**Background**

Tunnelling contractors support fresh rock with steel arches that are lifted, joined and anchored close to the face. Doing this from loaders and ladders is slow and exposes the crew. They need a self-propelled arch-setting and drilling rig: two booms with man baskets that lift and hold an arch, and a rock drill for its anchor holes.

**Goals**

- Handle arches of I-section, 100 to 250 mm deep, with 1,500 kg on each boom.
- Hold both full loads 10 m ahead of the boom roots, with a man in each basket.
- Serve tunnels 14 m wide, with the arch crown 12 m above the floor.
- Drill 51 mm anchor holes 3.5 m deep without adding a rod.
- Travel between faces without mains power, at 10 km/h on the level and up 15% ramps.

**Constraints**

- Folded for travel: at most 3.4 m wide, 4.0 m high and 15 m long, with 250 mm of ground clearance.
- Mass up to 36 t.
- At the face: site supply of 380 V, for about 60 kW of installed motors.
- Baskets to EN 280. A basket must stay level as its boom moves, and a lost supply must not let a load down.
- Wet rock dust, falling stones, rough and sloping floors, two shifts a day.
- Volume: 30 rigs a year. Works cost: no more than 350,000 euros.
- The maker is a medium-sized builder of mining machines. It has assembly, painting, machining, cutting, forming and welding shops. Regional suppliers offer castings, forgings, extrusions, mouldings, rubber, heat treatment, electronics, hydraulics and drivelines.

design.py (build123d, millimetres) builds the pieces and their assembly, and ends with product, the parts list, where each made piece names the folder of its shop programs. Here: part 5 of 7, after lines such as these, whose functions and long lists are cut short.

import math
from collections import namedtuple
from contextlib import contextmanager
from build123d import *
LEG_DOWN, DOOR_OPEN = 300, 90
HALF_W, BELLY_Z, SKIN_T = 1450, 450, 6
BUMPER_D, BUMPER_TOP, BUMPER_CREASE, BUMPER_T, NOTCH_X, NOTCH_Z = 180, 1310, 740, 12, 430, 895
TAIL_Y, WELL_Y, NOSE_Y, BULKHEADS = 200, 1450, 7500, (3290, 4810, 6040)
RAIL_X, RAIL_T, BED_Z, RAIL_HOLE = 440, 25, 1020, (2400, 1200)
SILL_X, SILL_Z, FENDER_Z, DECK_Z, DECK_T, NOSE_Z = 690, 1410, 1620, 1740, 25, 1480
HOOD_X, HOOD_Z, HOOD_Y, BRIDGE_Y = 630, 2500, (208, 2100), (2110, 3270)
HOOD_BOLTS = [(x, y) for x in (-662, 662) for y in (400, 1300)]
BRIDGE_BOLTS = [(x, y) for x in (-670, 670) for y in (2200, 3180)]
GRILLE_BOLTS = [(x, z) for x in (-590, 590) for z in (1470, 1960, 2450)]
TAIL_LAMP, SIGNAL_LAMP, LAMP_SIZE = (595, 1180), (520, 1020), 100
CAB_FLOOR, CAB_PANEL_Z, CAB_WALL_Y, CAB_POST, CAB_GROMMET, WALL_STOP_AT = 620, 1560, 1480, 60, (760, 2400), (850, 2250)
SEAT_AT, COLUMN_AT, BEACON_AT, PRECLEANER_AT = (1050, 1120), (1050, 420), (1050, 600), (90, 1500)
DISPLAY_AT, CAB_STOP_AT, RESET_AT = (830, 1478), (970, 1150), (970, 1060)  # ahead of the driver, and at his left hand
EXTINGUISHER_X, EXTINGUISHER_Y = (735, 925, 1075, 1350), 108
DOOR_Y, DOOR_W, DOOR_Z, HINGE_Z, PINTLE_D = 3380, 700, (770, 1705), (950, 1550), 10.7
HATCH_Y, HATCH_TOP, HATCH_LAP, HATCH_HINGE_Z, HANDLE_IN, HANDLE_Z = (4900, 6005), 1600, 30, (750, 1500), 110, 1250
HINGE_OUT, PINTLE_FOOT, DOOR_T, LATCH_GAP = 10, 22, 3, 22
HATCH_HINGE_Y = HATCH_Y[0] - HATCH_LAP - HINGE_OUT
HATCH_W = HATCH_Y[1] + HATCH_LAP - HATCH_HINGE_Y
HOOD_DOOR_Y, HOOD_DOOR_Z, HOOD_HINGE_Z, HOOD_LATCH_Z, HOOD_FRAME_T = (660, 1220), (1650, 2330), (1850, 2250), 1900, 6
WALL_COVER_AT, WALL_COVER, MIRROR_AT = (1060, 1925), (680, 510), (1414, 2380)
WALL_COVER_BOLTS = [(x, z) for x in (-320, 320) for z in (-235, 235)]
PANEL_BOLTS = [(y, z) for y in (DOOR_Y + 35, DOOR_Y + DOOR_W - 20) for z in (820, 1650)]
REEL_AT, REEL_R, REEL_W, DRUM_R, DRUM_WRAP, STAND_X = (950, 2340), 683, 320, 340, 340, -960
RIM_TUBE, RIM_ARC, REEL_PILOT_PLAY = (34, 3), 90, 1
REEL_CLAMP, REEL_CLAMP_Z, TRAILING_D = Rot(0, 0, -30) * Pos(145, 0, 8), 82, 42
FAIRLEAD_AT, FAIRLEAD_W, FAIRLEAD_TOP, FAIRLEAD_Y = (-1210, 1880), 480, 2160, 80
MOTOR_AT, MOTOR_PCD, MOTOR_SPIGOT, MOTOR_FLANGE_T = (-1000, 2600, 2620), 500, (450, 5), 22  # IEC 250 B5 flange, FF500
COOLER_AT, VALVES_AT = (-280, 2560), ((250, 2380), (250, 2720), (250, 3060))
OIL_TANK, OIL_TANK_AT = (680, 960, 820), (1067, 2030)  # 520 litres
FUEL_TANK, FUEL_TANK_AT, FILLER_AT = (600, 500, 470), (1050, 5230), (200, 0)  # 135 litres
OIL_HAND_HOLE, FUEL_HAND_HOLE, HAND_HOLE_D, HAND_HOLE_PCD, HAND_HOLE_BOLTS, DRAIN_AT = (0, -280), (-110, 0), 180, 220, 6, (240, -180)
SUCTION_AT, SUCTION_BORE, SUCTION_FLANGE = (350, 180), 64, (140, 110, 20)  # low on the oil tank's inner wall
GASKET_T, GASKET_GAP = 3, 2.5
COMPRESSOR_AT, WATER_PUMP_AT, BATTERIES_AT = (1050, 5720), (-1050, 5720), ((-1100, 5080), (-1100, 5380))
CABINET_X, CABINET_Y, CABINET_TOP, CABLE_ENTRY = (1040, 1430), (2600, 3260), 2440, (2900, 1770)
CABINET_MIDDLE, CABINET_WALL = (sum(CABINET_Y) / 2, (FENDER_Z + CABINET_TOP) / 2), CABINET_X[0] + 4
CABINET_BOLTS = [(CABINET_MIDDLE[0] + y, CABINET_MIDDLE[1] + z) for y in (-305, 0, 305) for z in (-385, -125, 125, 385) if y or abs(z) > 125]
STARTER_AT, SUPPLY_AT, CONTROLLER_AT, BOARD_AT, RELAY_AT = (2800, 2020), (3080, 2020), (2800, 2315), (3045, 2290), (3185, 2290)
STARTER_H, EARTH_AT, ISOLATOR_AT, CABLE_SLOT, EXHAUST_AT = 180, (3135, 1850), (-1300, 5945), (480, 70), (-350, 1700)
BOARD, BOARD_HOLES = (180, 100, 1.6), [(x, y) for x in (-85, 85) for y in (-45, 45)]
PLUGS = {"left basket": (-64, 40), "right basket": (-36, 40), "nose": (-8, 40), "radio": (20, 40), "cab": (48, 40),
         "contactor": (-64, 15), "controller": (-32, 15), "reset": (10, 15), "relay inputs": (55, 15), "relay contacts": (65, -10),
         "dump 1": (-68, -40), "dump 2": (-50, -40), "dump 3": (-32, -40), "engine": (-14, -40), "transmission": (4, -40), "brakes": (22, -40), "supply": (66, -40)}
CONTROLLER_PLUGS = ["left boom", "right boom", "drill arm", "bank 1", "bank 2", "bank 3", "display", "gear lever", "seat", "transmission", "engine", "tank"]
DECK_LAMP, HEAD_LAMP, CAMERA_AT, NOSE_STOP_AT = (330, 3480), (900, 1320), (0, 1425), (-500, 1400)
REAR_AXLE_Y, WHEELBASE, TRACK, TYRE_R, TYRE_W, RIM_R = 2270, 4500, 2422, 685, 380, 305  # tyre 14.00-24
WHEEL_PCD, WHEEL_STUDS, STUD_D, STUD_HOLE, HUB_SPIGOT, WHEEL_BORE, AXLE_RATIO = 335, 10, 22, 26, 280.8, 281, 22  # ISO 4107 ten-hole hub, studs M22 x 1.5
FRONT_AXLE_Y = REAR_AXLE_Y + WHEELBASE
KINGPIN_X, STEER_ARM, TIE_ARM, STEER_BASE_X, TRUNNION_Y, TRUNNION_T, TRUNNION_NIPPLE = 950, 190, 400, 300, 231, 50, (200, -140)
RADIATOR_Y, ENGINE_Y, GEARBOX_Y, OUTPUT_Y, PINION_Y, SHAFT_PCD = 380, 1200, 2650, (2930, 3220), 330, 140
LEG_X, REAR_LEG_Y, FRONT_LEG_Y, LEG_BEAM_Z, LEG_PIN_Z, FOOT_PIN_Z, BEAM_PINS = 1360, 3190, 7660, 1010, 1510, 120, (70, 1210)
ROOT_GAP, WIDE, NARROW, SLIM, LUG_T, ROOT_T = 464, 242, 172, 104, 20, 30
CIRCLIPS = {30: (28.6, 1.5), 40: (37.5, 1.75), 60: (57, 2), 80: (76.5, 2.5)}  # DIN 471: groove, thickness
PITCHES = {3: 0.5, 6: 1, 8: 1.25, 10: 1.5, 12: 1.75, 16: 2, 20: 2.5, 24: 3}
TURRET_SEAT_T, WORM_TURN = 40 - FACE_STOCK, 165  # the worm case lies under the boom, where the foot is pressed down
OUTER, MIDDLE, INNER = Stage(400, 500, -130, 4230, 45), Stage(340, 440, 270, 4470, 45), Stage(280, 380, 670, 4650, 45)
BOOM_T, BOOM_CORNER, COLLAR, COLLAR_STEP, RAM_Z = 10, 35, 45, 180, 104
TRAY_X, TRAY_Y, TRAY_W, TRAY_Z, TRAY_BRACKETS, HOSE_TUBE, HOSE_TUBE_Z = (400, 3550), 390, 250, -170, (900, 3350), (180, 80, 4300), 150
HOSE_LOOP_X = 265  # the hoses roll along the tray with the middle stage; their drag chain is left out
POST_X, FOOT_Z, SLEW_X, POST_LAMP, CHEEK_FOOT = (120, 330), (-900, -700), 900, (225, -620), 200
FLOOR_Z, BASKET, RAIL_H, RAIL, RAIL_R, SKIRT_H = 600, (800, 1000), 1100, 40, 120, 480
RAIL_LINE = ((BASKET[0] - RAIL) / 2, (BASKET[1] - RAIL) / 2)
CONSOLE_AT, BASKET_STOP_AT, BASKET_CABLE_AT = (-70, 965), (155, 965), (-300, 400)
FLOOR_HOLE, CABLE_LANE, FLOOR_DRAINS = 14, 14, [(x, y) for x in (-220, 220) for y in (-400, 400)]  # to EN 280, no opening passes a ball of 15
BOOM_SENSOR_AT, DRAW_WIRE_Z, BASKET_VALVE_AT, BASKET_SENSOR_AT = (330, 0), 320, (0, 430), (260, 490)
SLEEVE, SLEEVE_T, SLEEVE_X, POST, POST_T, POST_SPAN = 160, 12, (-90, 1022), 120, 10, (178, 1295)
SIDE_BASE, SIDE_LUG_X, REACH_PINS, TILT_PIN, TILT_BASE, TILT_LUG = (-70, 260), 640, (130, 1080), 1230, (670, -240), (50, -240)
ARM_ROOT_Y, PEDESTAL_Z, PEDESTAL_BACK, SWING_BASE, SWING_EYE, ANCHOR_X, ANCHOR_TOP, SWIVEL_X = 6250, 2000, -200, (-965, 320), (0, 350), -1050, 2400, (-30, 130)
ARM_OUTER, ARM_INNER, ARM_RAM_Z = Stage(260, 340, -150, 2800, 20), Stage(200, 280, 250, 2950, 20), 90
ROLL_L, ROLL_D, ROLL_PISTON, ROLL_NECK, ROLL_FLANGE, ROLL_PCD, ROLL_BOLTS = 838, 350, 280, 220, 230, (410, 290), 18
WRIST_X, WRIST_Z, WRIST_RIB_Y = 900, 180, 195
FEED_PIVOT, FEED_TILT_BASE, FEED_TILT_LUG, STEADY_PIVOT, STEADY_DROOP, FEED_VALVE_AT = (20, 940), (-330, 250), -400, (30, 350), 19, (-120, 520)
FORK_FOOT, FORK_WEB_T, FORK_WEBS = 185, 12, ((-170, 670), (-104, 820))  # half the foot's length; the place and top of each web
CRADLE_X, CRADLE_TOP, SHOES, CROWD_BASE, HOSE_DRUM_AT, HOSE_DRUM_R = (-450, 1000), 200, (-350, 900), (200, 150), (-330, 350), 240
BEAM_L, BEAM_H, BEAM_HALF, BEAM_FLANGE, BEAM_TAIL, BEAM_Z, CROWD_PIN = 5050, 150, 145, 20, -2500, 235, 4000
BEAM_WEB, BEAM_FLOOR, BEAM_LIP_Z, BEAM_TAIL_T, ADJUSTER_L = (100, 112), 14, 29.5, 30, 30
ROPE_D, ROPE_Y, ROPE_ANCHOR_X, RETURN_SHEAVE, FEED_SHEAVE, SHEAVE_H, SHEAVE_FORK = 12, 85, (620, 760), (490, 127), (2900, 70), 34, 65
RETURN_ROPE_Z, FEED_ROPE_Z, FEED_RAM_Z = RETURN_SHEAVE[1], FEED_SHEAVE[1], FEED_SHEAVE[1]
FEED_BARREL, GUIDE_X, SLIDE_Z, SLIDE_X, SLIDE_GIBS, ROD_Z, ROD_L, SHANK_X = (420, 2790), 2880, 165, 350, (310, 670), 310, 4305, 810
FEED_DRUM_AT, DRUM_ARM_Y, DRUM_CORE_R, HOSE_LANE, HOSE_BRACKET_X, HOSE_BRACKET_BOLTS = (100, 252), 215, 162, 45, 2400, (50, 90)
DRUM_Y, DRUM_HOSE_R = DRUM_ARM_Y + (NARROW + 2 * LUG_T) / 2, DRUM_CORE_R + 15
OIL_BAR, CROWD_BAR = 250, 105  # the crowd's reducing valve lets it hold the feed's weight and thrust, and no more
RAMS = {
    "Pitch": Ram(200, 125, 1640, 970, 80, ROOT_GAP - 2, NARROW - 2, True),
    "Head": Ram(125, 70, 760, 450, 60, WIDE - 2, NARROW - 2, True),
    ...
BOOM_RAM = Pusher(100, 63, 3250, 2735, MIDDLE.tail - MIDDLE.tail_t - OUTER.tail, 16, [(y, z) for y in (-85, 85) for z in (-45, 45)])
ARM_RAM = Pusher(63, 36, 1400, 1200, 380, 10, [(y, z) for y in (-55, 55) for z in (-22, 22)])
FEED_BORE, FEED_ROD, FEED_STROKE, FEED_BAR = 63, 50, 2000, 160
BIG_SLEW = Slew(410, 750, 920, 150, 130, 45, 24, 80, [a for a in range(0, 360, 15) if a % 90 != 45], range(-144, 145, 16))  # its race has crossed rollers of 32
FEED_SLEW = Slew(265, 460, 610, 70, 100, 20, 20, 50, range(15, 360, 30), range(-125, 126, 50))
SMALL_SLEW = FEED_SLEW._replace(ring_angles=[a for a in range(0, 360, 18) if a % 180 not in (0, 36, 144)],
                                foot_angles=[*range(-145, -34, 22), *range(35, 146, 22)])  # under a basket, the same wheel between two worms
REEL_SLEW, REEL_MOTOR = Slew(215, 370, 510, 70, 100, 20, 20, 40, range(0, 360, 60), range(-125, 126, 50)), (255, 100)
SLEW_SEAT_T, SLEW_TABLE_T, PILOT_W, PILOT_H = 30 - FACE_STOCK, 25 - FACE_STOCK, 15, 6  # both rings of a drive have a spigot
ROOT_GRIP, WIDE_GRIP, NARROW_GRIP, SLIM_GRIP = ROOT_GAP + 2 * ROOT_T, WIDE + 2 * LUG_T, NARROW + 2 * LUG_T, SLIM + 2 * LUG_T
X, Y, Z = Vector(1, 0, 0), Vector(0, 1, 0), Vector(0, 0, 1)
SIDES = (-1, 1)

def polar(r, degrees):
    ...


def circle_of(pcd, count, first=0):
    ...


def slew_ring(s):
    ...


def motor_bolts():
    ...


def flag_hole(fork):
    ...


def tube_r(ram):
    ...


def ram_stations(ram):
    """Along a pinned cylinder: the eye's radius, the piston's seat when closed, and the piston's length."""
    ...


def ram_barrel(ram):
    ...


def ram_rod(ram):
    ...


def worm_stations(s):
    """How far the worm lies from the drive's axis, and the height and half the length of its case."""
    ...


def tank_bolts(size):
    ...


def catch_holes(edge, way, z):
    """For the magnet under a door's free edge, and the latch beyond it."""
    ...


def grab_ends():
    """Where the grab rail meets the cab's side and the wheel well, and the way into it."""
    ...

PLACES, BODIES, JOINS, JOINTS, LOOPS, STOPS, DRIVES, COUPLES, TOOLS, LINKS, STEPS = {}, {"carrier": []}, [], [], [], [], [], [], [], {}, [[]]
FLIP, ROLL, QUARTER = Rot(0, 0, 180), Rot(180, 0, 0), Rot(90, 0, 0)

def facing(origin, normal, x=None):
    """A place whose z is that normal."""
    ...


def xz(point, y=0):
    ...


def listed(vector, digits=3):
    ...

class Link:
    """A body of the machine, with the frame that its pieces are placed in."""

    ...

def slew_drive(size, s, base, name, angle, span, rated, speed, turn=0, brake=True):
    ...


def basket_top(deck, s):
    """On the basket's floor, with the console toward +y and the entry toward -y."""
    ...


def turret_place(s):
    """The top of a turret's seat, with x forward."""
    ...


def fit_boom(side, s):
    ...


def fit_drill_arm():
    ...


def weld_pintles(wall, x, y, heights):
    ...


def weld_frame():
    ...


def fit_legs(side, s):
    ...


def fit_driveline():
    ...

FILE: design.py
def fit_tank(name, size, place, way, fitting, fitting_at, cover_at, port=None):
    tank = CARRIER.at(place)
    cover = tank.at(Pos(*cover_at, size[2] + 16))
    with tank.group(name.lower() + " weldment", way):
        floor = tank.put(name + " floor", Pos(0, 0, 4))
        walls = [tank.put(name + (" port wall" if port else " wall"), Pos(0, 0, 8), Z, [floor])]
        walls.append(tank.put(name + " wall", Pos(0, 0, 8) * FLIP, Z, [floor, *walls]))
        tank.put(name + " lid", Pos(0, 0, size[2] + 12), Z, walls)
        if port:
            wall = tank.at(facing((-size[0] / 2, *port), -X, -Y))
            wall.put("Suction flange", Pos(0, 0, SUCTION_FLANGE[2] / 2), Z, walls[:1])
            wall.mount("Suction valve", Pos(0, 0, SUCTION_FLANGE[2]), bolt_travel=350)
        tank.mount(fitting, Pos(*fitting_at, size[2] + 16))
        cover.put("Tank gasket", Pos(0, 0, GASKET_T / 2))
        cover.put("Tank cover", Pos(0, 0, GASKET_GAP + 3))
        cover.bolts(Pos(0, 0, GASKET_GAP + 6), circle_of(HAND_HOLE_PCD, HAND_HOLE_BOLTS), 8, 16)
    tank.bolts(Pos(0, 0, 8), tank_bolts(size), 10, 20)
    tank.at(Pos(*DRAIN_AT) * ROLL).put("Drain plug", travel=100)


def fit_cabinet():
    wall = CARRIER.at(facing((CABINET_WALL, 0, 0), X))
    for unit, at in (("Motor starter", STARTER_AT), ("Power supply", SUPPLY_AT), ("Controller", CONTROLLER_AT), ("Safety relay", RELAY_AT), ("Earth bar", EARTH_AT)):
        wall.mount(unit, Pos(*at))
    wall.put("Cable entry", Pos(*CABLE_ENTRY, -2))
    board = wall.at(Pos(*BOARD_AT))
    board.step([board.add("Standoff", Pos(*hole)) for hole in BOARD_HOLES], Z)
    board.put("Stop relay board", Pos(0, 0, 10))
    board.bolts(Pos(0, 0, 10 + BOARD[2]), BOARD_HOLES, 3, 6, "Screw")
    CARRIER.put("Cabinet gasket", Pos(CABINET_X[1] + 8 + GASKET_T / 2, 0, 0), X)
    front = CARRIER.at(facing((CABINET_X[1] + 11 + GASKET_GAP, 0, 0), X))
    with front.group("cabinet cover with handle"):
        CARRIER.put("Cabinet cover", Pos(CABINET_X[1] + 9.5 + GASKET_GAP, 0, 0), X)
        front.mount("Mains handle", Pos(*STARTER_AT))
    front.bolts(Location(), CABINET_BOLTS, 8, 16)


def weld_rim(link, flange):
    arcs = [link.put("Reel rim", Rot(0, 0, 22.5 + turn), Z, [flange]) for turn in range(0, 360, RIM_ARC)]
    JOINS.extend([arc, arcs[k - 1], "weld"] for k, arc in enumerate(arcs))


def fit_reel():
    """The motor keeps 1.4 kN on the cable, which pulls the reel round against it. The turns counter stops the travel three turns before the end."""
    reel = slew_drive("Reel", REEL_SLEW, REEL_BASE, "cable reel", 0, None, 500, 550, brake=False)
    with reel.group("reel weldment"):
        inner = reel.put("Reel inner flange", Pos(0, 0, 4))
        weld_rim(reel.at(Pos(0, 0, 4)), inner)
        outer = reel.put("Reel outer flange", Pos(0, 0, REEL_W + 4), Z, [reel.put("Reel drum", Pos(0, 0, 8), Z, [inner])])
        weld_rim(reel.at(Pos(0, 0, REEL_W + 4)), outer)
    reel.bolts(Pos(0, 0, 8), slew_ring(REEL_SLEW), REEL_SLEW.bolt, 40)
    reel.mount("Cable clamp", REEL_CLAMP)
    CARRIER.mount("Slip ring", facing((STAND_X + 20, *REEL_AT), X), Y)


def hang_door(name, piece, x, y, way, heights, angle, widest, handle):
    """On a wall at x. Shut, it runs that way along y from its hinges."""
    s = math.copysign(1, x)
    door = CARRIER.hinge(name, (x + s * HINGE_OUT, y, 0), Z * -s * way, angle, (0, widest), lifts_off=True, holds_by="hand").at(Rot(0, 0, 90 - 90 * way))
    with door.group(name + " leaf", travel=55):
        sheet = door.put(piece)
        for z in heights:
            door.put("Hinge knuckle", Pos(0, 0, z - 25), -Y, [sheet])
        if handle:
            door.mount("Door handle", facing((s * DOOR_T / 2, handle, HANDLE_Z), X * s))


def latched_door(name, piece, x, y, edge, heights, latch_z, widest, handle=None):
    """It shuts against a magnet, and a latch turns over its edge."""
    way = math.copysign(1, edge - y)
    magnet, stud = (CARRIER.at(facing((x, at, z), X * math.copysign(1, x), Y * -way)) for at, z, _ in catch_holes(edge, way, latch_z))
    magnet.put("Door magnet", travel=30)
    hang_door(name, piece, x, y, way, heights, 0, widest, handle)
    JOINTS[-1]["after"] = {name + " latch": 90}
    pair = [stud.add("Latch stud")]
    pair.append(stud.hinge(name + " latch", (0, 0, 0), Z, holds_by=pair).add("Latch lever"))
    stud.step(pair, Z, 50)


def fit_lockers():
    c, floor = CARRIER, BELLY_Z + 10
    fit_tank("Fuel tank", FUEL_TANK, Pos(*FUEL_TANK_AT, floor), X, "Fuel filler", FILLER_AT, FUEL_HAND_HOLE)
    c.mount("Compressor", Pos(*COMPRESSOR_AT, floor), X)
    c.mount("Battery isolator", Pos(*ISOLATOR_AT, floor), -X, bolt_travel=150)
    c.mount("Water pump", Pos(*WATER_PUMP_AT, floor), -X)
    for at in BATTERIES_AT:
        c.mount("Battery", Pos(*at, floor), -X, bolt_travel=300)
    c.put("Locker panel", Pos(HALF_W + 1.5, 0, 0), X)
    c.bolts(facing((HALF_W + 3, 0, 0), X), PANEL_BOLTS, 6, 10)
    for (side, s), widest in zip(NAMED_SIDES, (180, 177.8)):
        latched_door(side + " hatch", "Locker hatch", s * HALF_W, HATCH_HINGE_Y, HATCH_HINGE_Y + HATCH_W, HATCH_HINGE_Z, HANDLE_Z, widest, HATCH_W - HANDLE_IN)
    hang_door("locker door", "Locker door", -HALF_W, DOOR_Y, 1, HINGE_Z, DOOR_OPEN, 175.3, DOOR_W - HANDLE_IN)
    for y, z in PANEL_BOLTS[2:]:
        c.at(facing((-HALF_W, y, z), -X)).put("Door magnet")


def fit_cab():
    """The driver faces the tail, for tramming out; the mirror and the camera in the nose show him the face."""
    c, wall = CARRIER, CARRIER.at(facing((0, CAB_WALL_Y - 2, 0), -Y))
    c.mount("Display", facing(xz(DISPLAY_AT, TAIL_Y), Y), bolt_travel=500)
    for unit, at in (("Stop button", CAB_STOP_AT), ("Reset button", RESET_AT)):
        c.mount(unit, facing((HALF_W - SKIN_T, *at), -X), c.path(X * -200, Z * 600, X * 800))
    c.mount("Steering column", Pos(*COLUMN_AT, CAB_FLOOR), [[0, 180, 0], [0, 0, 260], [900, 0, 0]], bolt_travel=300)
    c.mount("Driver seat", Pos(*SEAT_AT, CAB_FLOOR), [[0, -190, 0], [0, 0, 720], [900, 0, 0]], bolt_travel=1200)
    c.put("Grab rail", way=c.path(Z * 150, X * 300))
    for (at, way), t, length in zip(grab_ends(), (SKIN_T, 10), (16, 20)):
        c.bolts(facing(at - way * t, -way), [(0, 0)], 8, length)
    wall.put("Grommet", Pos(*CAB_GROMMET, -2), travel=200)
    wall.mount("Stop button", Pos(*WALL_STOP_AT), sheet=4)
    wall.put("Wall cover", Pos(*WALL_COVER_AT, 1.5), wall.path(Z * 20, X * 800))
    wall.bolts(Pos(*WALL_COVER_AT, 3), WALL_COVER_BOLTS, 6, 10)


def fit_equipment():
    c = CARRIER
    c.put("Piston pump", Pos(*MOTOR_AT) * ROLL, travel=650)
    c.put("Pump motor", Pos(*MOTOR_AT))
    c.bolts(Pos(*MOTOR_AT) * Pos(0, 0, MOTOR_FLANGE_T), motor_bolts(), 16, 65)
    c.put("Valve bridge")
    c.bolts(Pos(0, 0, SILL_Z + 5), BRIDGE_BOLTS, 10, 25)
    c.mount("Oil cooler", Pos(*COOLER_AT, HOOD_Z))
    for at in VALVES_AT:
        c.mount("Valve bank", Pos(*at, HOOD_Z))
    fit_tank("Oil tank", OIL_TANK, Pos(*OIL_TANK_AT, FENDER_Z), c.path(X * 300, Z * 1000), "Return filter", (0, 0), OIL_HAND_HOLE, SUCTION_AT)
    fit_cab()
    with c.group("hood weldment", c.path(Z * 220, X * -50, Z * 1000)):
        hood = c.put("Engine hood")
        c.put("Hood frame", Pos(0, HOOD_Y[0] - 4, 0), -Y, [hood])
        weld_pintles(c.put("Hood door frame", Pos(HOOD_X + HOOD_FRAME_T / 2, 0, 0), X, [hood]), HOOD_X + HOOD_FRAME_T, HOOD_DOOR_Y[1], HOOD_HINGE_Z)
    for holes in (HOOD_BOLTS[:2], HOOD_BOLTS[2:]):
        c.bolts(Pos(0, 0, SILL_Z + 3), holes, 10, 20, travel=420)
    latched_door("hood door", "Hood door", HOOD_X + HOOD_FRAME_T, *HOOD_DOOR_Y[::-1], HOOD_HINGE_Z, HOOD_LATCH_Z, 94.9)
    c.put("Grille", Pos(0, TAIL_Y - 1.5, 0))
    c.bolts(facing((0, TAIL_Y - 3, 0), -Y), GRILLE_BOLTS, 8, 12)
    c.mount("Precleaner", Pos(*PRECLEANER_AT, HOOD_Z))
    c.mount("Beacon", Pos(*BEACON_AT, HOOD_Z))
    c.mount("Fairlead", facing(xz(FAIRLEAD_AT, FAIRLEAD_Y), -Y))
    c.mount("Inclinometer", Pos(0, DECK_LAMP[1], DECK_Z))
    c.at(facing(xz(CAMERA_AT, NOSE_Y + 20), Y)).put("Camera")
    c.mount("Stop button", facing(xz(NOSE_STOP_AT, NOSE_Y + 20), Y), sheet=0)
    for x in EXTINGUISHER_X:
        c.mount("Extinguisher", Pos(x, EXTINGUISHER_Y, BUMPER_TOP))
    c.at(facing(xz(MIRROR_AT, TAIL_Y), -Y)).put("Mirror")
    for s in SIDES:
        c.lamp((s * TAIL_LAMP[0], 70, TAIL_LAMP[1]), -Y)
        c.lamp((s * SIGNAL_LAMP[0], 0, SIGNAL_LAMP[1]), -Y)
        c.lamp((s * HEAD_LAMP[0], NOSE_Y + 20, HEAD_LAMP[1]), Y)
        c.lamp((s * DECK_LAMP[0], DECK_LAMP[1], DECK_Z), Z)


def fit_machine():
    with CARRIER.group("frame weldment"):  # MAG welds throughout
        weld_frame()
    for side, s in NAMED_SIDES:
        fit_legs(side, s)
    fit_driveline()
    fit_reel()
    fit_equipment()
    fit_cabinet()
    fit_lockers()
    fit_drill_arm()
    for side, s in NAMED_SIDES:
        fit_boom(side, s)


NAMED_SIDES = (("left", -1), ("right", 1))
CARRIER = Link("carrier")
ARM_ROOT = CARRIER.at(Pos(0, ARM_ROOT_Y, 0) * Rot(0, 0, 90))
SIDE_LUG, CROWD_LUG = facing((SIDE_LUG_X, SLEEVE / 2, 0), Y), Pos(CROWD_PIN, 0, -15) * ROLL
REEL_BASE = CARRIER.at(facing((STAND_X, *REEL_AT), -X, Z))


# Hoses and cables. The two hoses of a cylinder or motor are drawn as one, and fittings and clips are left out

def run(d, *legs, bend=130, finish="black rubber"):
    """A hose or cable along straight runs with rounded corners. Each leg is a link, then corners in its frame."""
    corners, through = [(link.name, link.point(p)) for link, *points in legs for p in points], []
    for k, ((body, a), (next_body, b)) in enumerate(zip(corners, corners[1:])):
        bent = (k > 0, k < len(corners) - 2)
        way, cut = (b - a).normalized(), min(bend, (b - a).length / max(1, sum(bent)))
        for name, p in ((body, a + way * cut * bent[0]), (next_body, b - way * cut * bent[1])):
            if not through or (p - Vector(through[-1][1])).length > 5:
                through.append([name, listed(p, 1), listed(way)])
    return {"d": d, "finish": finish, "through": through}


def with_lead(hose):
    """The hose, and strapped to its side the CAN lead from the valve bank to the transducer or encoder at its end."""
    before, through = Vector(hose["through"][-1][2]), []
    side = Plane((0, 0, 0), z_dir=before).x_dir
    for body, point, way in hose["through"][::-1]:
        side -= (before + Vector(way)) * (side.dot(Vector(way)) / (1 + before.dot(Vector(way))))
        before = Vector(way)
        through.insert(0, [body, listed(side * (hose["d"] / 2 + 3) + Vector(point), 1), way])
    return [hose, {**hose, "d": 6, "through": through}]


def wrap(r, first, last):
    """The corners of a run anticlockwise round a drum, from tangent to tangent."""
    side = r * math.tan(math.pi / 8)
    return [tuple(Vector(r, v).rotate(Axis.Z, angle))[:2] for v, angle in ((-side, first), *((side, a) for a in range(first, last + 1, 45)))]


def leaving(out, y, lane=0):
    """Down at that distance from the cabinet's back, through its cable entry, and into the valve bridge."""
    return (CABINET_WALL + out, y, CABLE_ENTRY[1] + lane), (540, y, CABLE_ENTRY[1] + lane)


def from_starter(y):
    return (CABINET_WALL + 140, y, STARTER_AT[1] - 145), *leaving(140, y)


def from_supply(y, lane=0):
    return (CABINET_WALL + 80 - lane, y, SUPPLY_AT[1] - 100), *leaving(80 - lane, y, lane)


def from_controller(name):
    k = CONTROLLER_PLUGS.index(name)
    y, z = CONTROLLER_AT[0] + (-70, -45, 45, 70)[k % 4], CONTROLLER_AT[1] + 25 * (1 - k // 4)
    out = 290 - 25 * (k // 4)
    return (CABINET_WALL + 70, y, z), (CABINET_WALL + out, y, z), (CABINET_WALL + out, y, 1950), *leaving(out, 2850 + 20 * (k % 4), 17 * (k // 4 - 1))


def from_plug(name):
    u, v = PLUGS[name]
    return [(CABINET_WALL + out, BOARD_AT[0] + u, BOARD_AT[1] + v) for out in (10 + BOARD[2], 200 + v / 2)]


def from_board(name):
    k = list(PLUGS).index(name)
    return *from_plug(name), *leaving(200 + PLUGS[name][1] / 2, 2940 + 12 * (k // 3), 12 * (k % 3 - 1))


def onto_bridge(x, y, z):
    """Up through the hole in the valve bridge."""
    return (x, y, 2300), (x, y, z)


def to_valve(joint, kind, rise=90):
    """The last leg of a twin hose, down onto a cylinder's valve or port."""
    ram = RAMS[kind]
    x, z = ram_stations(ram)[1] + 105, tube_r(ram) + 40 * ram.valve
    return LINKS[joint + " barrel"], (x, 0, z + rise), (x, 0, z)


def motor_port(s):
    """On the axis of a slewing drive's motor, and the motor's radius."""
    worm, top, half = worm_stations(s)
    return worm, half + 140, top / 2, top / 2 - 3


def slew_lines(d, link, s, *start, out=110, bend=130):
    """The hose to a slewing drive's motor and the lead to its encoder, both from that far outside the worm case."""
    x, port_y, z, motor_r = motor_port(s)
    return [run(size, *start, (link, (-x - r - out, y, z), (-x - r, y, z)), bend=bend) for size, y, r in ((d, port_y, motor_r), (6, -worm_stations(s)[2] - 25, 29))]


def twin_motor_hose(d, link, s):
    """Round the housing, from the first motor's ports to the second's: at one pressure, the two worms share the load."""
    x, y, z, r = motor_port(s)
    half = [(x - r, y), (x - r - 80, y), (x / 3, s.ring + 35)]
    return run(d, (link, *((-u, v, z) for u, v in half), *((u, v, z) for u, v in half[::-1])))


def gripper_hoses(name, root, start):
    """The hoses of tilt and jaw each lie in a loop that unrolls as the post runs out."""
    sleeve, head = LINKS[f"{name} {root}"], LINKS[name + " tilt"]
    along, post = sleeve.at(QUARTER), LINKS[name + " reach"].at(QUARTER)
    return [
        *with_lead(run(12, *start(0), (along, (350, -190, -220), (620, -220, -450)), (post, (1100, -220, -450), (1100, 0, -450)), to_valve(name + " tilt", "Tilt", 130), bend=300)),
        *with_lead(run(12, *start(1), (along, (350, -220, -190), (650, -620, -190)), (post, (850, -620, -150)),
                       (head, (-60, -330, -60), (150, -330, -70), (236, -230, -70), (236, -60, -70), (168, -60, -70), (168, -60, -tube_r(RAMS["Jaw"]))))),
        *with_lead(run(12, *start(2), (sleeve, (REACH_PINS[0], -220, 0), (REACH_PINS[0], -ram_stations(RAMS["Reach"])[0], 0)), bend=80)),
    ]


def boom_bundle(side, s):
    """Pressure, return, the cable for 24 V and CAN, and the four-core cable of the basket's stop button."""
    c, o = CARRIER, -s
    outer, middle, inner, arm, deck = (LINKS[f"{side} {n}"] for n in ("boom pitch", "middle stage", "inner stage", "levelling", "head slew"))
    lines, lying, under, end = [], TRAY_Z + 20, TRAY_Z - 65, TRAY_X[1]
    for k, (d, lane, step) in enumerate(((32, -55, 0), (32, -10, 60), (18, 30, 120), (8, 55, 140))):
        y = o * (TRAY_Y + lane)
        if s < 0:
            arch = (90 + step, 2380, 2850), (90 + step, 2100 - step, 2850), (-540 - step, 2100 - step, 2950), (-540 - step, 2300, 3560), (-540 - step, 2950, 3560), (-600 - step, 3200 - step, 2700)
        else:
            arch = (250 + step, 2720, 2950), (-60 + step, 3000, 3700), (450 + step, 3250, 2850 + step), (850, 3300, 3150 + step)
        source = from_controller(side + " boom") if k == 2 else from_board(side + " basket")
        start = [(*arch[0][:2], HOOD_Z + 130)] if k < 2 else [*source, *onto_bridge(-310 + 20 * k, 3100 + 12 * s, 2750), (arch[0][0], arch[0][1] + 150, 2750)]
        ends = [(deck, (-100 + 50 * k, o * 270, BASKET_VALVE_AT[1] - 100))] if k < 3 else into_basket(deck, s, BASKET_STOP_AT, 34, CABLE_LANE)
        lines.append(run(d, (c, *start, *arch), (outer, (-400, y, 150), (-100, y, under), (end - 400, y, under), (end - 100, y, lying - 200), (end + 110, y, lying - 200), (end + 110, y, lying), (end - 90, y, lying)),
                         (middle, *((HOSE_LOOP_X + x, y, z) for x, z in ((300, lying), (0, lying), (0, HOSE_TUBE_Z), (300, HOSE_TUBE_Z)))),
                         (inner, (900, y, HOSE_TUBE_Z), (5250, y, HOSE_TUBE_Z)), (arm, (420, y + o * 60, -300), (620, y + o * 160, -750)),
                         (deck, (-100 + 50 * k, o * 340, 90)), *ends, bend=300))
    return lines


def into_basket(deck, s, at, half_height, lane):
    """Up through the floor, to the underside of a unit on the console plate."""
    y, face = -s * (BASKET_CABLE_AT[1] + lane), RAIL_LINE[1] - 35
    return (deck, (BASKET_CABLE_AT[0], y, 450), (BASKET_CABLE_AT[0], y, 700), (BASKET_CABLE_AT[0], y, FLOOR_Z + 560)), (basket_top(deck, s), (at[0], face, 620), (at[0], face, at[1] - half_height))

def boom_hoses(side, s):
    c, o, turret = CARRIER, -s, CARRIER.at(turret_place(s))
    outer, middle, inner, arm, deck, seat = (LINKS[f"{side} {n}"] for n in ("boom pitch", "middle stage", "inner stage", "levelling", "head slew", "gripper pitch"))
    top, valve_y, valve_z = HOOD_Z + 130, o * 230, BASKET_VALVE_AT[1]
    slew, (lamp_x, lamp_z) = arm.at(Pos(SLEW_X, 0, FOOT_Z[1] + SLEW_SEAT_T)), POST_LAMP
    bank = [(c, (250 + s * x, 3060, top), (250 + s * x, 3060, top + 150), (250 + s * x, 3380, top + 150)) for x in (170, 130, 90)]
    lines = [
        run(8, bank[0], (outer, (-530, 0, 100), (-530, 0, OUTER.h / 2 + 60), (BOOM_SENSOR_AT[0] - 100, 0, OUTER.h / 2 + 60))),
        run(1.5, (outer, (BOOM_SENSOR_AT[0] + 100, 0, DRAW_WIRE_Z)), (inner, (INNER.mouth + 6, 0, DRAW_WIRE_Z - 4)), finish="steel"),  # the sensor's draw wire
        run(24, bank[0], (outer, (-400, 0, 100), (-400, 110, -150), (130, 110, -150), (130, 110, RAM_Z), (130, 31, RAM_Z)), bend=90),
        run(20, (middle, (340, tube_r(BOOM_RAM), RAM_Z), (340, 135, RAM_Z), (340, 135, -RAM_Z), (340, 31, -RAM_Z)), bend=60),
        *with_lead(run(24, bank[1], (LINKS[side + " boom swing"], (-620, 0, 240), (-90, 0, 240), (-90, 0, 480)), to_valve(side + " boom pitch", "Pitch"))),
        *slew_lines(20, turret.at(Rot(0, 0, s * WORM_TURN)), BIG_SLEW, bank[2], (turret, (-400, s * 680, 0), (600, s * 680, -25), (780, s * 300, -25))),
        *with_lead(run(14, (deck, (-145, valve_y, valve_z - 60), (-330, valve_y + o * 60, valve_z - 60)), (arm, (400, o * 330, -900), (-100, o * 260, -900)),
                       (LINKS[side + " levelling barrel"], (260, -o * 170, 200)), to_valve(side + " levelling", "Levelling", 70))),
        *slew_lines(14, slew, SMALL_SLEW, (deck, (-145, valve_y, valve_z), (-520, valve_y, valve_z), (-520, 150, 250)), (arm, (380, 400, -420), (380, 400, -620))),
        twin_motor_hose(14, slew, SMALL_SLEW),
        run(8, (deck, (-130, valve_y + o * 75, valve_z - 100), (-150, valve_y + o * 170, 120)),  # the lamp's lead hangs in a loop that takes up the slew
            (arm, (620, o * 430, -980), (lamp_x, o * 135, -980), (lamp_x, o * 135, lamp_z - LAMP_SIZE / 2)), bend=200),
        *with_lead(run(14, (deck, (-145, valve_y, valve_z + 30), (-440, valve_y, valve_z + 30), (-440, 0, valve_z)), to_valve(side + " gripper pitch", "Head", 130))),
        run(8, (deck, (-145, valve_y + o * 70, valve_z - 40), (-230, valve_y + o * 70, valve_z - 40)), *into_basket(deck, s, CONSOLE_AT, 75, -CABLE_LANE), bend=40),
        run(6, (deck, (-145, valve_y, valve_z + 50), (-410, valve_y, valve_z + 50), (-410, s * 158, valve_z + 120), (BASKET_SENSOR_AT[0], s * 158, valve_z + 120), xz(BASKET_SENSOR_AT, s * 158) + Z * 25), bend=40),
        *with_lead(run(12, (deck, (145, valve_y, valve_z + 70), (280, valve_y, valve_z + 70), (330, o * 480, 400), (330, o * 480, 80), (600, o * 480, 80)),  # this loop takes up the pitch
                       (seat, (260, o * 480, 160), (340, 480, 160)), to_valve(side + " gripper swing", "Side"))),
    ]

    def from_valve(k):
        return (deck, (145, valve_y, valve_z - 30 * k), (500, o * 400, 200 - 20 * k)), (seat, (0, o * 400, -330 - 20 * k), (200, 220 if k < 2 else -220, -330 - 20 * k))

    return boom_bundle(side, s) + lines + gripper_hoses(side + " gripper", "swing", from_valve)


def drill_hoses():
    c, top = CARRIER, HOOD_Z + 130
    outer, inner, fork, cradle = (LINKS[n] for n in ("drill arm lift", "drill arm extension", "feed swing", "feed tilt"))
    beam, barrel, slide = LINKS["feed crowd"].at(Pos(BEAM_TAIL, 0, BEAM_Z)), LINKS["feed cylinder"], LINKS["drill feed"]
    roll, (valve_x, valve_z) = LINKS["feed roll"].at(Pos(-ROLL_L / 2, 0, 0)), FEED_VALVE_AT

    def along_arm(k):
        """Over the swivel, beside the outer tube, then in a loop that takes up extension and roll."""
        z = 75 - 45 * k
        return (c, (250 + 40 * k, 5600, 2650)), (outer, (-300, -330, z + 180), (500, -330, z), (2300, -215, z)), (inner, (2700, -300, z - 900), (3600, -450, z - 900))

    def to_drill(k):
        """In a loop that takes up the crowd, to the bracket on the beam, and round the travelling drum, which keeps it taut over the whole feed."""
        y, x, (drum_x, drum_z), r = DRUM_Y + HOSE_LANE * (k - 1), SLIDE_X - 40 + 80 * k, FEED_DRUM_AT, DRUM_HOSE_R
        return (fork, *((u, y + 350, 60 * k - 900) for u in (0, 1100))), \
            (beam, (HOSE_BRACKET_X + 400, y, -350), (HOSE_BRACKET_X + 400, y, drum_z - r), (HOSE_BRACKET_X, y, drum_z - r)), \
            (barrel, *((drum_x + u, y, drum_z - v) for u, v in wrap(r, 90, 270))), (slide, (x, y, ROD_Z + 10), (x, 95, ROD_Z + 10))

    def from_bank(x):
        return c, (x, 2720, top), (x, 2720, top + 380), (x, 3600, top + 380)

    def from_valve(k):
        round_foot = [(FORK_FOOT + 25, y, 60) for y in (270, 0) if k == 2]
        return (fork, (valve_x + 100, 200 + 25 * k, valve_z - 100), (130, 220 + 25 * k, valve_z - 100), *round_foot),

    lines = []
    for k, d in enumerate((32, 32, 18)):  # pressure, return, and the cable for 24 V and CAN, to both valve banks on the fork
        x, u = 190 + 40 * k, valve_x + 60 - 50 * k
        start = [(x, 3060, top), (x, 3060, top + 300)] if k < 2 else [*from_controller("drill arm"), *onto_bridge(-225, 3100, top + 300)]
        lines.append(run(d, (c, *start, (x, 3500, top + 300), (x, 3900, 2400)), *along_arm(k), (inner, (4500, 40 * k - 150, -250)),
                         (fork, (u, 520, 60), (u, 260, 200), (u, 260, valve_z - 145)), bend=450))
        lines.append(run(d, (fork, *((valve_x - back, y, valve_z + 120 - 40 * k) for back, y in ((100, 230), (330, 230), (330, -230), (100, -230))))))
    for k in range(2):  # percussion and rotation
        lines.append(run(30, (fork, (valve_x - 100, 200, valve_z - 50 * k), (-700, 300 + 50 * k, valve_z - 50 * k), (-700, 380 + 50 * k, 60 * k - 900)), *to_drill(k), bend=350))
    (pump_x, pump_y), tee = WATER_PUMP_AT, (-100, 5560, 1200)
    lines += [  # flushing: water from the tunnel's main through the pump to the drill, and the air that turns it to mist
        run(32, (c, (1500, -700, 17), (1500, 200, 17), (1480, 300, 430), (600, 500, 430), (300, 4800, 430), (-150, 5560, 430), (-150, 5560, 1100), (-650, 5560, 1100),
                 (-650, pump_y, 630), (pump_x + 240, pump_y, 630))),
        run(26, (c, (pump_x + 170, pump_y, 705), (pump_x + 170, pump_y, 950), (pump_x + 170, *tee[1:]), (-350, *tee[1:]), tee, (-100, 4100, 1250), (60, 4100, 2300)), *along_arm(3), *to_drill(2), bend=350),
        run(16, (c, (*COMPRESSOR_AT, 910), (*COMPRESSOR_AT, 1100), (900, *tee[1:]), (100, *tee[1:]), (-100, 5200, 1212))),
    ]
    for way, (x, z), anchor, fixed in zip(SIDES, (RETURN_SHEAVE, FEED_SHEAVE), ROPE_ANCHOR_X, (BEAM_L - 10, ADJUSTER_L - BEAM_TAIL_T)):  # the return and feed ropes
        turn = [(x + way * u, v, z) for u, v in wrap(ROPE_Y, -90, 90)]
        lines.append(run(ROPE_D, (slide, (anchor, -ROPE_Y, z)), (barrel, *turn), (beam, (fixed, ROPE_Y, z)), bend=ROPE_Y, finish="steel"))
    slew = roll.at(Pos(WRIST_X, 0, WRIST_Z + SLEW_SEAT_T))  # a loop over the roll actuator takes up the feed's swing
    lines += slew_lines(14, slew, FEED_SLEW, (fork, (valve_x - 100, -260, valve_z - 60), (-360, -260, valve_z - 60)), (slew, (-950, 0, 500)), out=580, bend=250)
    (drum_x, drum_z), r = HOSE_DRUM_AT, DRUM_CORE_R + 14
    over_drum = cradle, (drum_x + r, -DRUM_Y, -100), *((drum_x + u, -DRUM_Y, drum_z + v) for u, v in wrap(r, 0, 90))
    hoses = [
        *(run(20, from_bank(60 + 12 * s), (c, (s * 300, 4300, 2500), (s * 620, 5200, 2450)), to_valve(side + " arm swing", "Arm swing", 130)) for side, s in NAMED_SIDES),
        run(20, from_bank(100), (c, (100, 4600, 2520), (620, 5700, 2520)), (LINKS["drill arm lift barrel"], (200, 400, 300)), to_valve("drill arm lift", "Lift")),
        run(20, from_bank(140), (c, (40, 5600, 2720)), (outer, (-300, 0, 330), (150, 0, 330), (150, 0, ARM_RAM_Z + ARM_RAM.rod / 2))),
        run(14, (fork, (valve_x - 100, 260, valve_z - 130), (-330, 260, valve_z - 130), (-330, 460, 150)), (roll, (900, 580, -200), (370, 200, -340), (370, 0, -300), (370, 0, -ROLL_D / 2 - 45))),
        run(14, (fork, (valve_x - 100, 150, valve_z), (-560, 150, valve_z)), to_valve("feed tilt", "Swing")),
        run(14, (fork, (valve_x + 100, 150, valve_z + 100), (330, 150, valve_z + 100)), to_valve("foot gripper pitch", "Swing", 45)),
        run(14, (fork, (valve_x + 100, -200, valve_z + 120), (450, -220, valve_z + 60)), (cradle, (330, -200, 60), (330, 0, 60), (330, 0, CROWD_BASE[1] - 37)), bend=70),
        run(16, (fork, (valve_x - 100, -150, valve_z - 110), (-850, -150, valve_z - 110), (-850, -150, -500), (-600, -200, -500), (-560, -DRUM_Y, 350)), over_drum,
            (beam, (200, -230, 135), (-150, -230, 135), (-150, 0, 135), (100, 0, 135), (100, 0, FEED_RAM_Z + FEED_ROD / 2)), bend=r),
    ]
    return lines + [line for hose in hoses for line in with_lead(hose)] + gripper_hoses("foot gripper", "pitch", from_valve)


def engine_hoses():
    """Fuel, intake, exhaust, coolant and charge air."""
    c, face = CARRIER, RADIATOR_Y + 70
    return [
        run(12, (c, (FUEL_TANK_AT[0] + FILLER_AT[0] - 40, FUEL_TANK_AT[1], 980), (700, 5330, 1130), (250, 5330, 1130), (250, 4900, 1200), (290, 3100, 1200), (290, 1750, 1500), (290, 1500, 1500), (220, 1500, 1500)), bend=60),
        run(100, (c, (*PRECLEANER_AT, HOOD_Z), (*PRECLEANER_AT, 2160))),
        run(90, (c, (EXHAUST_AT[0], 1500, 1780), (*EXHAUST_AT, 1780), (*EXHAUST_AT, 500)), bend=200, finish="steel"),
        run(56, (c, (100, face, 2150), (100, 850, 2150), (100, 850, 1920)), bend=180),
        run(56, (c, (150, face, 1150), (150, 750, 1150))),
        run(64, (c, (-80, face, 2150), (-80, 950, 2150), (-80, 950, 1920)), bend=200),
        run(64, (c, (360, face, 2150), (360, 1100, 2150), (360, 1100, 1750), (152, 1100, 1750)), bend=190),
    ]


def carrier_hoses():
    c, (motor_x, motor_y, _), top = CARRIER, MOTOR_AT, FENDER_Z + OIL_TANK[2] + 56
    (tank_x, tank_y), (hole_y, hole_z), column_x, column_y = OIL_TANK_AT, RAIL_HOLE, COLUMN_AT[0] - 130, COLUMN_AT[1]
    reel_z, leg_eye, spread_eye, ahead = REEL_AT[1] - REEL_MOTOR[0], ram_stations(RAMS["Leg"])[0], ram_stations(RAMS["Spread"])[0], FRONT_LEG_Y + 230
    port_x, port_y, port_z = tank_x - OIL_TANK[0] / 2 - SUCTION_FLANGE[2], tank_y + SUCTION_AT[0], FENDER_Z + SUCTION_AT[1]
    lines = [  # tank, suction hose of 63 bore that stays under the oil's level, pump, pressure filter, valve banks, cooler, return filter
        run(76, (c, (port_x - 200, port_y, port_z), (250, port_y, port_z), (-150, port_y, 2080), (-550, motor_y + 40, 2080), (motor_x + 110, motor_y + 40, 2080)), bend=220),
        run(36, (c, (motor_x + 110, motor_y - 50, 2200), (-500, motor_y - 50, 2200), (-330, 3100, 2200), (-330, 3100, 2800), (-330, 2880, 2800))),
        run(36, (c, (-110, 2720, 2560), (30, 2720, 2560))),
        *(run(36, (c, (250, a[1] + 75, HOOD_Z + 112), (250, b[1] - 75, HOOD_Z + 112))) for a, b in zip(VALVES_AT, VALVES_AT[1:])),
        run(36, (c, (30, 2380, 2560), (-110, 2380, 2560))),
        run(36, (c, (-200, 2240, 2560), (-200, 2120, 2560), (700, 2120, 2560), (tank_x - 20, tank_y - 35, top + 150), (tank_x - 20, tank_y - 35, top))),
        *with_lead(run(20, (c, (30, 3060, 2570), (-230, 3060, 2570), (-230, 3060, 1900), (-400, 2400, 1800), (-670, 2400, 1800), (-670, 1800, 1800),
                            (STAND_X + 145, 1500, reel_z), (STAND_X + 145, REEL_AT[0] + REEL_MOTOR[1] / 2, reel_z)))),
    ]
    lines += [  # the diesel's gear pump: valve banks, steering, and the brakes of both axles
        run(36, (c, (port_x - 160, port_y - 60, port_z), (port_x - 160, 2190, port_z), (150, 2270, port_z), (150, 2270, BED_Z + 600))),
        run(24, (c, (-150, 2900, BED_Z + 600), (-150, 2900, 1800), (-290, 3030, 2300), (-290, 3030, 2610), (30, 3030, 2610))),
        run(20, (c, (250, hole_y - 15, hole_z), (560, hole_y - 15, hole_z), (560, column_y + 50, hole_z), (column_x, column_y + 50, hole_z)), bend=70),
        run(20, (c, (column_x, column_y + 50, 800), (560, column_y + 50, 800), (560, 1700, 900), (560, 1960, 860)), to_valve("right steering", "Steering", 75)),
        run(12, (c, (column_x, column_y, 700), (520, column_y, 700), (520, 1700, 950)), (LINKS["rear axle rock"], (520, 0, 265), (520, 0, 85))),
        run(12, (c, (column_x, column_y - 50, 700), (590, column_y - 50, 700), (590, 2000, hole_z), (590, hole_y + 15, hole_z), (270, hole_y + 15, hole_z), (270, 3200, 1250), (270, FRONT_AXLE_Y, 1250),
                 (270, FRONT_AXLE_Y, TYRE_R + 85)), bend=70),
    ]
    for side, s in NAMED_SIDES:  # each leg is fed at its cylinder's fixed eye; a front one through a loop that takes up the spread
        down = ((30, 3100 + 15 * s, 2600), (-260 + 25 * s, 3150, 2600), (-260 + 25 * s, 3150, 1750))
        forward = (*down, (s * 210, 3240, 1700), (s * 210, 3240, 1300), (s * 210, 6200, 1300), (s * 30, 7300, 1280), (s * 30, FRONT_LEG_Y, 1260))
        to_eye = LINKS[side + " leg beam"], *((LEG_X, s * y, z - LEG_BEAM_Z) for y, z in ((230, 850), (230, LEG_PIN_Z), (leg_eye, LEG_PIN_Z)))
        lines += with_lead(run(16, (c, *down, (s * 400, 2950, 1800), (s * 660, 2950, 1800), (s * 660, 2950, LEG_PIN_Z), (s * LEG_X, 2990, LEG_PIN_Z), (s * LEG_X, REAR_LEG_Y - leg_eye, LEG_PIN_Z)), bend=60))
        lines += with_lead(run(16, (c, *forward, (s * 800, ahead, 1230), (s * 800, ahead, 850)), to_eye, bend=60))
        lines += with_lead(run(12, (c, *forward, *((s * BEAM_PINS[0], y, z) for y, z in ((ahead, 1230), (ahead, LEG_BEAM_Z), (FRONT_LEG_Y + spread_eye, LEG_BEAM_Z)))), bend=50))
    return lines


def aft(s):
    """Through the rail, and along its outside, away from the exhaust."""
    y, z = RAIL_HOLE[0], RAIL_HOLE[1] + 22
    return (s * 390, y, 1700), (s * 390, y, z), (s * 500, y, z)


def to_nose(s):
    return (s * 240, 3230, 1680), (s * 240, 3230, 1330), (s * 240, 6200, 1330), (s * 100, 7300, 1320), (s * 20, 7400, 1320), (s * 20, NOSE_Y + 50, 1320)


def to_cab():
    return (560, 2600, 1850), (680, 2560, 1850), (680, 1600, 2400), (700, 1530, 2400), xz(CAB_GROMMET, 1530), xz(CAB_GROMMET, 1420)


def to_display(u):
    x, y = DISPLAY_AT[0] + u, TAIL_Y + 25
    return *aft(1), (500, y, 1250), (x, y, 1250), (x, y, DISPLAY_AT[1] - 75)


def to_column(z):
    return *aft(1), (500, COLUMN_AT[1], z), (COLUMN_AT[0] - 130, COLUMN_AT[1], z)


def to_engine_plug(y):
    return (330, 2000, 1600), (330, y, 1560), (220, y, 1560)


def to_transmission(y):
    return (100, y, CABLE_ENTRY[1]), (100, y, BED_Z + 600)


def to_suction_valve():
    x, y, z = OIL_TANK_AT[0] - OIL_TANK[0] / 2 - SUCTION_FLANGE[2] - 120, OIL_TANK_AT[1] + SUCTION_AT[0], FENDER_Z + SUCTION_AT[1] + 55
    return (x, y + 150, z), (x, y + 22, z)


def to_bank(k, lane):
    x, y, z = -70 + 12 * k + lane, VALVES_AT[k][1] + 60 - 2 * lane, HOOD_Z + 25
    return *onto_bridge(-205 + lane, 3080 + 14 * k, z), *([(x, 3080, z), (x, y, z)] if k < 2 else []), (VALVES_AT[k][0] - 220, y, z)


def stop_wiring():
    """The baskets' cables run with the booms' hoses."""
    c, (wall_x, wall_z), (stop_y, stop_z), (reset_y, reset_z), side = CARRIER, WALL_STOP_AT, CAB_STOP_AT, RESET_AT, HALF_W - SKIN_T - 30
    inside = {"supply": (130, SUPPLY_AT, 60), "controller": (70, (CONTROLLER_AT[0] + 70, CONTROLLER_AT[1]), -25), "contactor": (STARTER_H, (STARTER_AT[0] + 110, STARTER_AT[1]), 110),
              "relay inputs": (115, RELAY_AT, 30), "relay contacts": (115, RELAY_AT, -30)}
    outside = {
        "cab": (*to_cab(), (wall_x, 1445, 2350), (wall_x, 1445, wall_z + 34)),
        "nose": (*to_nose(-1), (NOSE_STOP_AT[0], NOSE_Y + 50, 1300), (NOSE_STOP_AT[0], NOSE_Y + 50, NOSE_STOP_AT[1] - 34)),
        "radio": to_display(-30),
        "reset": (*aft(1), (500, 1430, 900), (side, 1430, 900), (side, reset_y, 900), (side, reset_y, reset_z - 34)),
        "engine": to_engine_plug(1570), "transmission": to_transmission(2750), "brakes": to_column(940),
        **{f"dump {k + 1}": to_bank(k, 8) for k in range(3)},
    }
    return [
        *(run(6, (c, from_plug(name)[0], (CABINET_WALL + 235, *from_plug(name)[0][1:]), *((CABINET_WALL + x, y, z + up) for x in (235, out))), bend=25) for name, (out, (y, z), up) in inside.items()),
        *(run(6, (c, *from_board(name), *way), bend=30) for name, way in outside.items()),
        run(6, (c, (wall_x + 34, 1445, wall_z), (side, 1445, wall_z), (side, 1430, FENDER_Z), (side, 1430, stop_z), (side, stop_y + 34, stop_z)), bend=30),  # the cab's buttons in series
    ]


def wiring():
    c, reel, wall = CARRIER, LINKS["cable reel"], CABINET_WALL
    (lead_x, lead_z), (earth_y, earth_z), (switch_x, switch_y) = FAIRLEAD_AT, EARTH_AT, ISOLATOR_AT

    def to_lockers(s, z):
        return (330, 3150, 1650), (300, 3200, z + 120), (300, 5000, z + 120), (300 * s, 5450, z), (650 * s, 5450, z)

    def to_engine(z):
        return (-650, 5380, z), (-280, 5380, z), (150, 4950, z + 100), (290, 3240, z + 100), (330, 1900, z + 100)

    def to_isolator(x, y):
        return (switch_x + x, switch_y + y, 850), (switch_x + x, switch_y + y, BELLY_Z + 100)

    def to_battery(k, pole):
        x, y = BATTERIES_AT[k]
        return (x + 220, y + 70 * pole, 850), (x + 220, y + 70 * pole, BELLY_Z + 240)

    turns = [(*polar((DRUM_R + 27) / math.cos(math.pi / 8), 45 * k), 35 + 5.8 * k) for k in range(2, 45)]
    past_clamp = (REEL_CLAMP * Pos(145, 0, REEL_CLAMP_Z)).position
    lines = [  # 380 V and earth
        run(TRAILING_D, (reel, (0, 0, -120), (0, 0, past_clamp.Z), past_clamp, (*polar(DRUM_R + 70, 5), 60), (*polar(DRUM_R + 60, 45), 45), *turns), bend=130),
        run(TRAILING_D, (c, reel.point(turns[-1]), (-1300, 500, lead_z + 20), (lead_x - 70, -150, lead_z), (-1520, -120, 1100), (-1540, -100, 22), (-1700, -700, 22)), bend=300),
        run(TRAILING_D, (c, (STAND_X + 120, REEL_AT[0] + 100, REEL_AT[1]), (STAND_X + 120, 1600, REEL_AT[1]), (-665, 2100, 1900), (-665, 2480, 1900), (0, 2480, 1850), *from_starter(2700)[::-1]), bend=145),
        *(run(30, (c, *from_starter(2742 + k), (-665, 2760 + k, 1950), (-665, 2760 + k, 2300), (-665, 2880 + k, 2680), (-770, 2880 + k, MOTOR_AT[2] + 310 + k),
                   (-770, MOTOR_AT[1] + 75, MOTOR_AT[2] + 310 + k))) for k in (0, 35)),  # U1 V1 W1, and U2 V2 W2
        run(14, (c, *from_starter(2805), *to_lockers(1, 1100), (700, COMPRESSOR_AT[1], 600), (COMPRESSOR_AT[0] - 240, COMPRESSOR_AT[1], 600))),
        run(14, (c, *from_starter(2825), *to_lockers(-1, 1120), (WATER_PUMP_AT[0] - 150, WATER_PUMP_AT[1], 950), (WATER_PUMP_AT[0] - 150, WATER_PUMP_AT[1], 730))),
        run(12, (c, (wall + 60, STARTER_AT[0] + 130, 2020), (wall + 60, SUPPLY_AT[0] - 70, 2020))),
        run(10, (c, (wall + 15, STARTER_AT[0] + 130, 1895), (wall + 25, 3000, 1895), (wall + 15, earth_y - 25, 1895), (wall + 15, earth_y - 25, earth_z + 10)), bend=30, finish=EARTH),
        run(6, (c, (wall + 24, earth_y, earth_z), (wall + 120, earth_y, earth_z), (wall + 220, earth_y, earth_z - 180), (wall + 320, earth_y, earth_z), (CABINET_X[1] + 8 + GASKET_GAP, earth_y, earth_z)), finish=EARTH),
    ]
    lines += [  # batteries, isolator, charger and engine starter
        run(20, (c, *to_battery(0, 1)[::-1], *to_battery(1, -1))),
        run(20, (c, *to_battery(1, 1)[::-1], *to_isolator(-50, 0))),
        run(14, (c, *from_supply(3030), *to_lockers(-1, 1150), *to_isolator(50, 25)), bend=70),
        run(14, (c, *from_supply(3050), *to_lockers(-1, 1180), *to_battery(0, -1)), bend=70),
        run(20, (c, *to_isolator(50, -25)[::-1], *to_engine(1120), (290, 1630, 1220))),
        run(20, (c, *to_battery(0, -1)[::-1], *to_engine(1080), (330, 1500, 1100), (220, 1500, 1100))),
    ]
    lines += [  # 24 V to engine, controller, fan and beacon
        run(10, (c, *from_supply(3070), *to_engine_plug(1600)), bend=70),
        run(12, (c, (wall + 30, 3030, 2120), (wall + 30, 3030, 2200), (wall + 30, 2860, 2200), (wall + 30, 2860, CONTROLLER_AT[1] - 75)), bend=40),
        run(8, (c, *from_supply(3075, -20), *onto_bridge(-250, 3010, 2560), (-250, 2880, 2560)), bend=50),
        run(6, (c, *from_supply(3035, 20), *to_cab(), (*BEACON_AT, 2440), (*BEACON_AT, HOOD_Z)), bend=30),
    ]
    signals = {"display": to_display(0), "gear lever": to_column(900), "seat": (*aft(1), (500, SEAT_AT[1], 900), (SEAT_AT[0] - 180, SEAT_AT[1], 900)),
               "transmission": to_transmission(2700), "engine": to_engine_plug(1540), "tank": to_suction_valve(), **{f"bank {k + 1}": to_bank(k, 0) for k in range(3)}}
    lines += [run(8, (c, *from_controller(name), *way), bend=30) for name, way in signals.items()]
    lines += [  # the carrier's inclinometer, and the camera
        run(6, (c, (30, 3000, 2600), (0, 3000, 2650), (0, 3330, 2650), (0, 3330, DECK_Z + 15), (0, DECK_LAMP[1] - 25, DECK_Z + 15)), bend=40),
        run(6, (c, (20, NOSE_Y + 50, CAMERA_AT[1] - 25), *to_nose(1)[::-1], *to_display(30)), bend=30),
    ]
    for s in SIDES:
        lamp_x, lamp_z = s * TAIL_LAMP[0], TAIL_LAMP[1]
        to_bumper = (*from_supply(3050 + 8 * s, 20), *aft(s), (s * 500, 280, lamp_z - 100), (lamp_x, 240, lamp_z - 100), (lamp_x, 110, lamp_z - 100))
        lines += [
            run(8, (c, *to_bumper, (lamp_x, 120, lamp_z), (lamp_x, 82, lamp_z)), bend=30),
            run(8, (c, *to_bumper, (s * SIGNAL_LAMP[0], 70, SIGNAL_LAMP[1]), (s * SIGNAL_LAMP[0], 12, SIGNAL_LAMP[1])), bend=30),
            run(8, (c, *from_supply(3050 + 8 * s, -20), (s * DECK_LAMP[0], 3200, DECK_Z + 30), (s * DECK_LAMP[0], DECK_LAMP[1] - 50, DECK_Z + 30)), bend=40),
            run(8, (c, *from_supply(3025 + 8 * s, -20), *to_nose(s), (s * (HEAD_LAMP[0] - 50), NOSE_Y + 50, HEAD_LAMP[1])), bend=40),
        ]
    return lines


def lay_cables():
    return wiring() + stop_wiring() + engine_hoses() + carrier_hoses() + drill_hoses() + [line for side, s in NAMED_SIDES for line in boom_hoses(side, s)]


def thread(d, start, end, male=False, pitch=None):
    return {"male": male, "d": d, "pitch": pitch or PITCHES[d], "from": list(start), "to": list(end)}


def tapped(plane, holes, d, depth):
    return [thread(d, plane.from_local_coords((u, v, 0)), plane.from_local_coords((u, v, -depth))) for u, v in holes]


def wheel_studs():
    return [thread(STUD_D, (*stud, 65), (*stud, 115), True, 1.5) for stud in circle_of(WHEEL_PCD, WHEEL_STUDS)]


def clevis_taps(*forks):
    return [thread(d, (x, y, s * SLIM_GRIP / 2), (x, y, s * (SLIM / 2 - 1))) for x, y, d in map(flag_hole, forks) for s in SIDES]


def trunnion_taps():
    y, z = TRUNNION_NIPPLE
    return [thread(10, (0, s * y, z), (0, s * y, z + 10), pitch=1) for s in SIDES]


def made(folder, material, finish):
    return {"folder": folder, "material": material, "finish": finish}


def bought(name, finish, kg, threads=None):
    return {"bought": name, "finish": finish, "grams": round(1000 * kg), **({"threads": threads} if threads else {})}


def ram_piece(kind, part):
    """A welded cylinder with rod seal, wiper and bushed cross-tube eyes; its mass is that of its steel."""
    ram = RAMS[kind]
    valve = "counterbalance valve" if ram.valve else "plain ports" if kind == "Steering" else "lock valve in its base"
    valve += f", {ram.bar} bar reducing and relieving valve" * (ram.bar < OIL_BAR)
    valve += ", position and pressure transducers" if kind in ("Pitch", "Lift", "Leg", "Crowd") else ", position transducer" * (kind != "Steering")
    name = f"hydraulic cylinder {ram.bore}/{ram.rod} x {ram.stroke}, bushed eyes for {ram.pin} mm pins, {valve}, {OIL_BAR} bar"
    shape = ram_rod(ram) if part == "rod" else ram_barrel(ram)
    return {**bought(name, "chrome" if part == "rod" else GREY, round(shape.volume * 7.85e-6, 1)), "material": "steel"}


def circlip_piece(d):
    groove, t = CIRCLIPS[d]
    return {**bought(f"shaft circlip DIN 471 {d} x {t}, groove {groove}", "blackened spring steel", d * t / 12000), "material": "spring steel", "flexible": True}


def both_booms(moves):
    return {f"{side} {name}": s * value if name.endswith(("swing", "slew", "tilt")) else value for side, s in NAMED_SIDES for name, value in moves.items()}


def copies(piece, shape):
    return [place * shape for place in PLACES[piece]]


S355, S235, ALLOY, WEAR, STAINLESS, BRONZE = "structural steel S355", "mild steel S235", "alloy steel 42CrMo4", "wear steel 450 HB", "stainless steel 304", "phosphor bronze"
ALU, PA6, POM, NBR = "aluminium 6061-T6", "PA6", "acetal (POM)", "rubber NBR"
GREEN, DEEP_GREEN, BLUE, DARK, GREY = "#7cc926 paint", "#2c4a22 paint", "#3f6fcf paint", "#3d424a paint", "#59636e paint"
PALE, RED, BLACK, RUBBER, NYLON, ZINC, EARTH = "#b9bcb4 paint", "#c8282a paint", "black paint", "black rubber", "#e6dfc2 plastic", "zinc steel", "#8fb32a plastic"
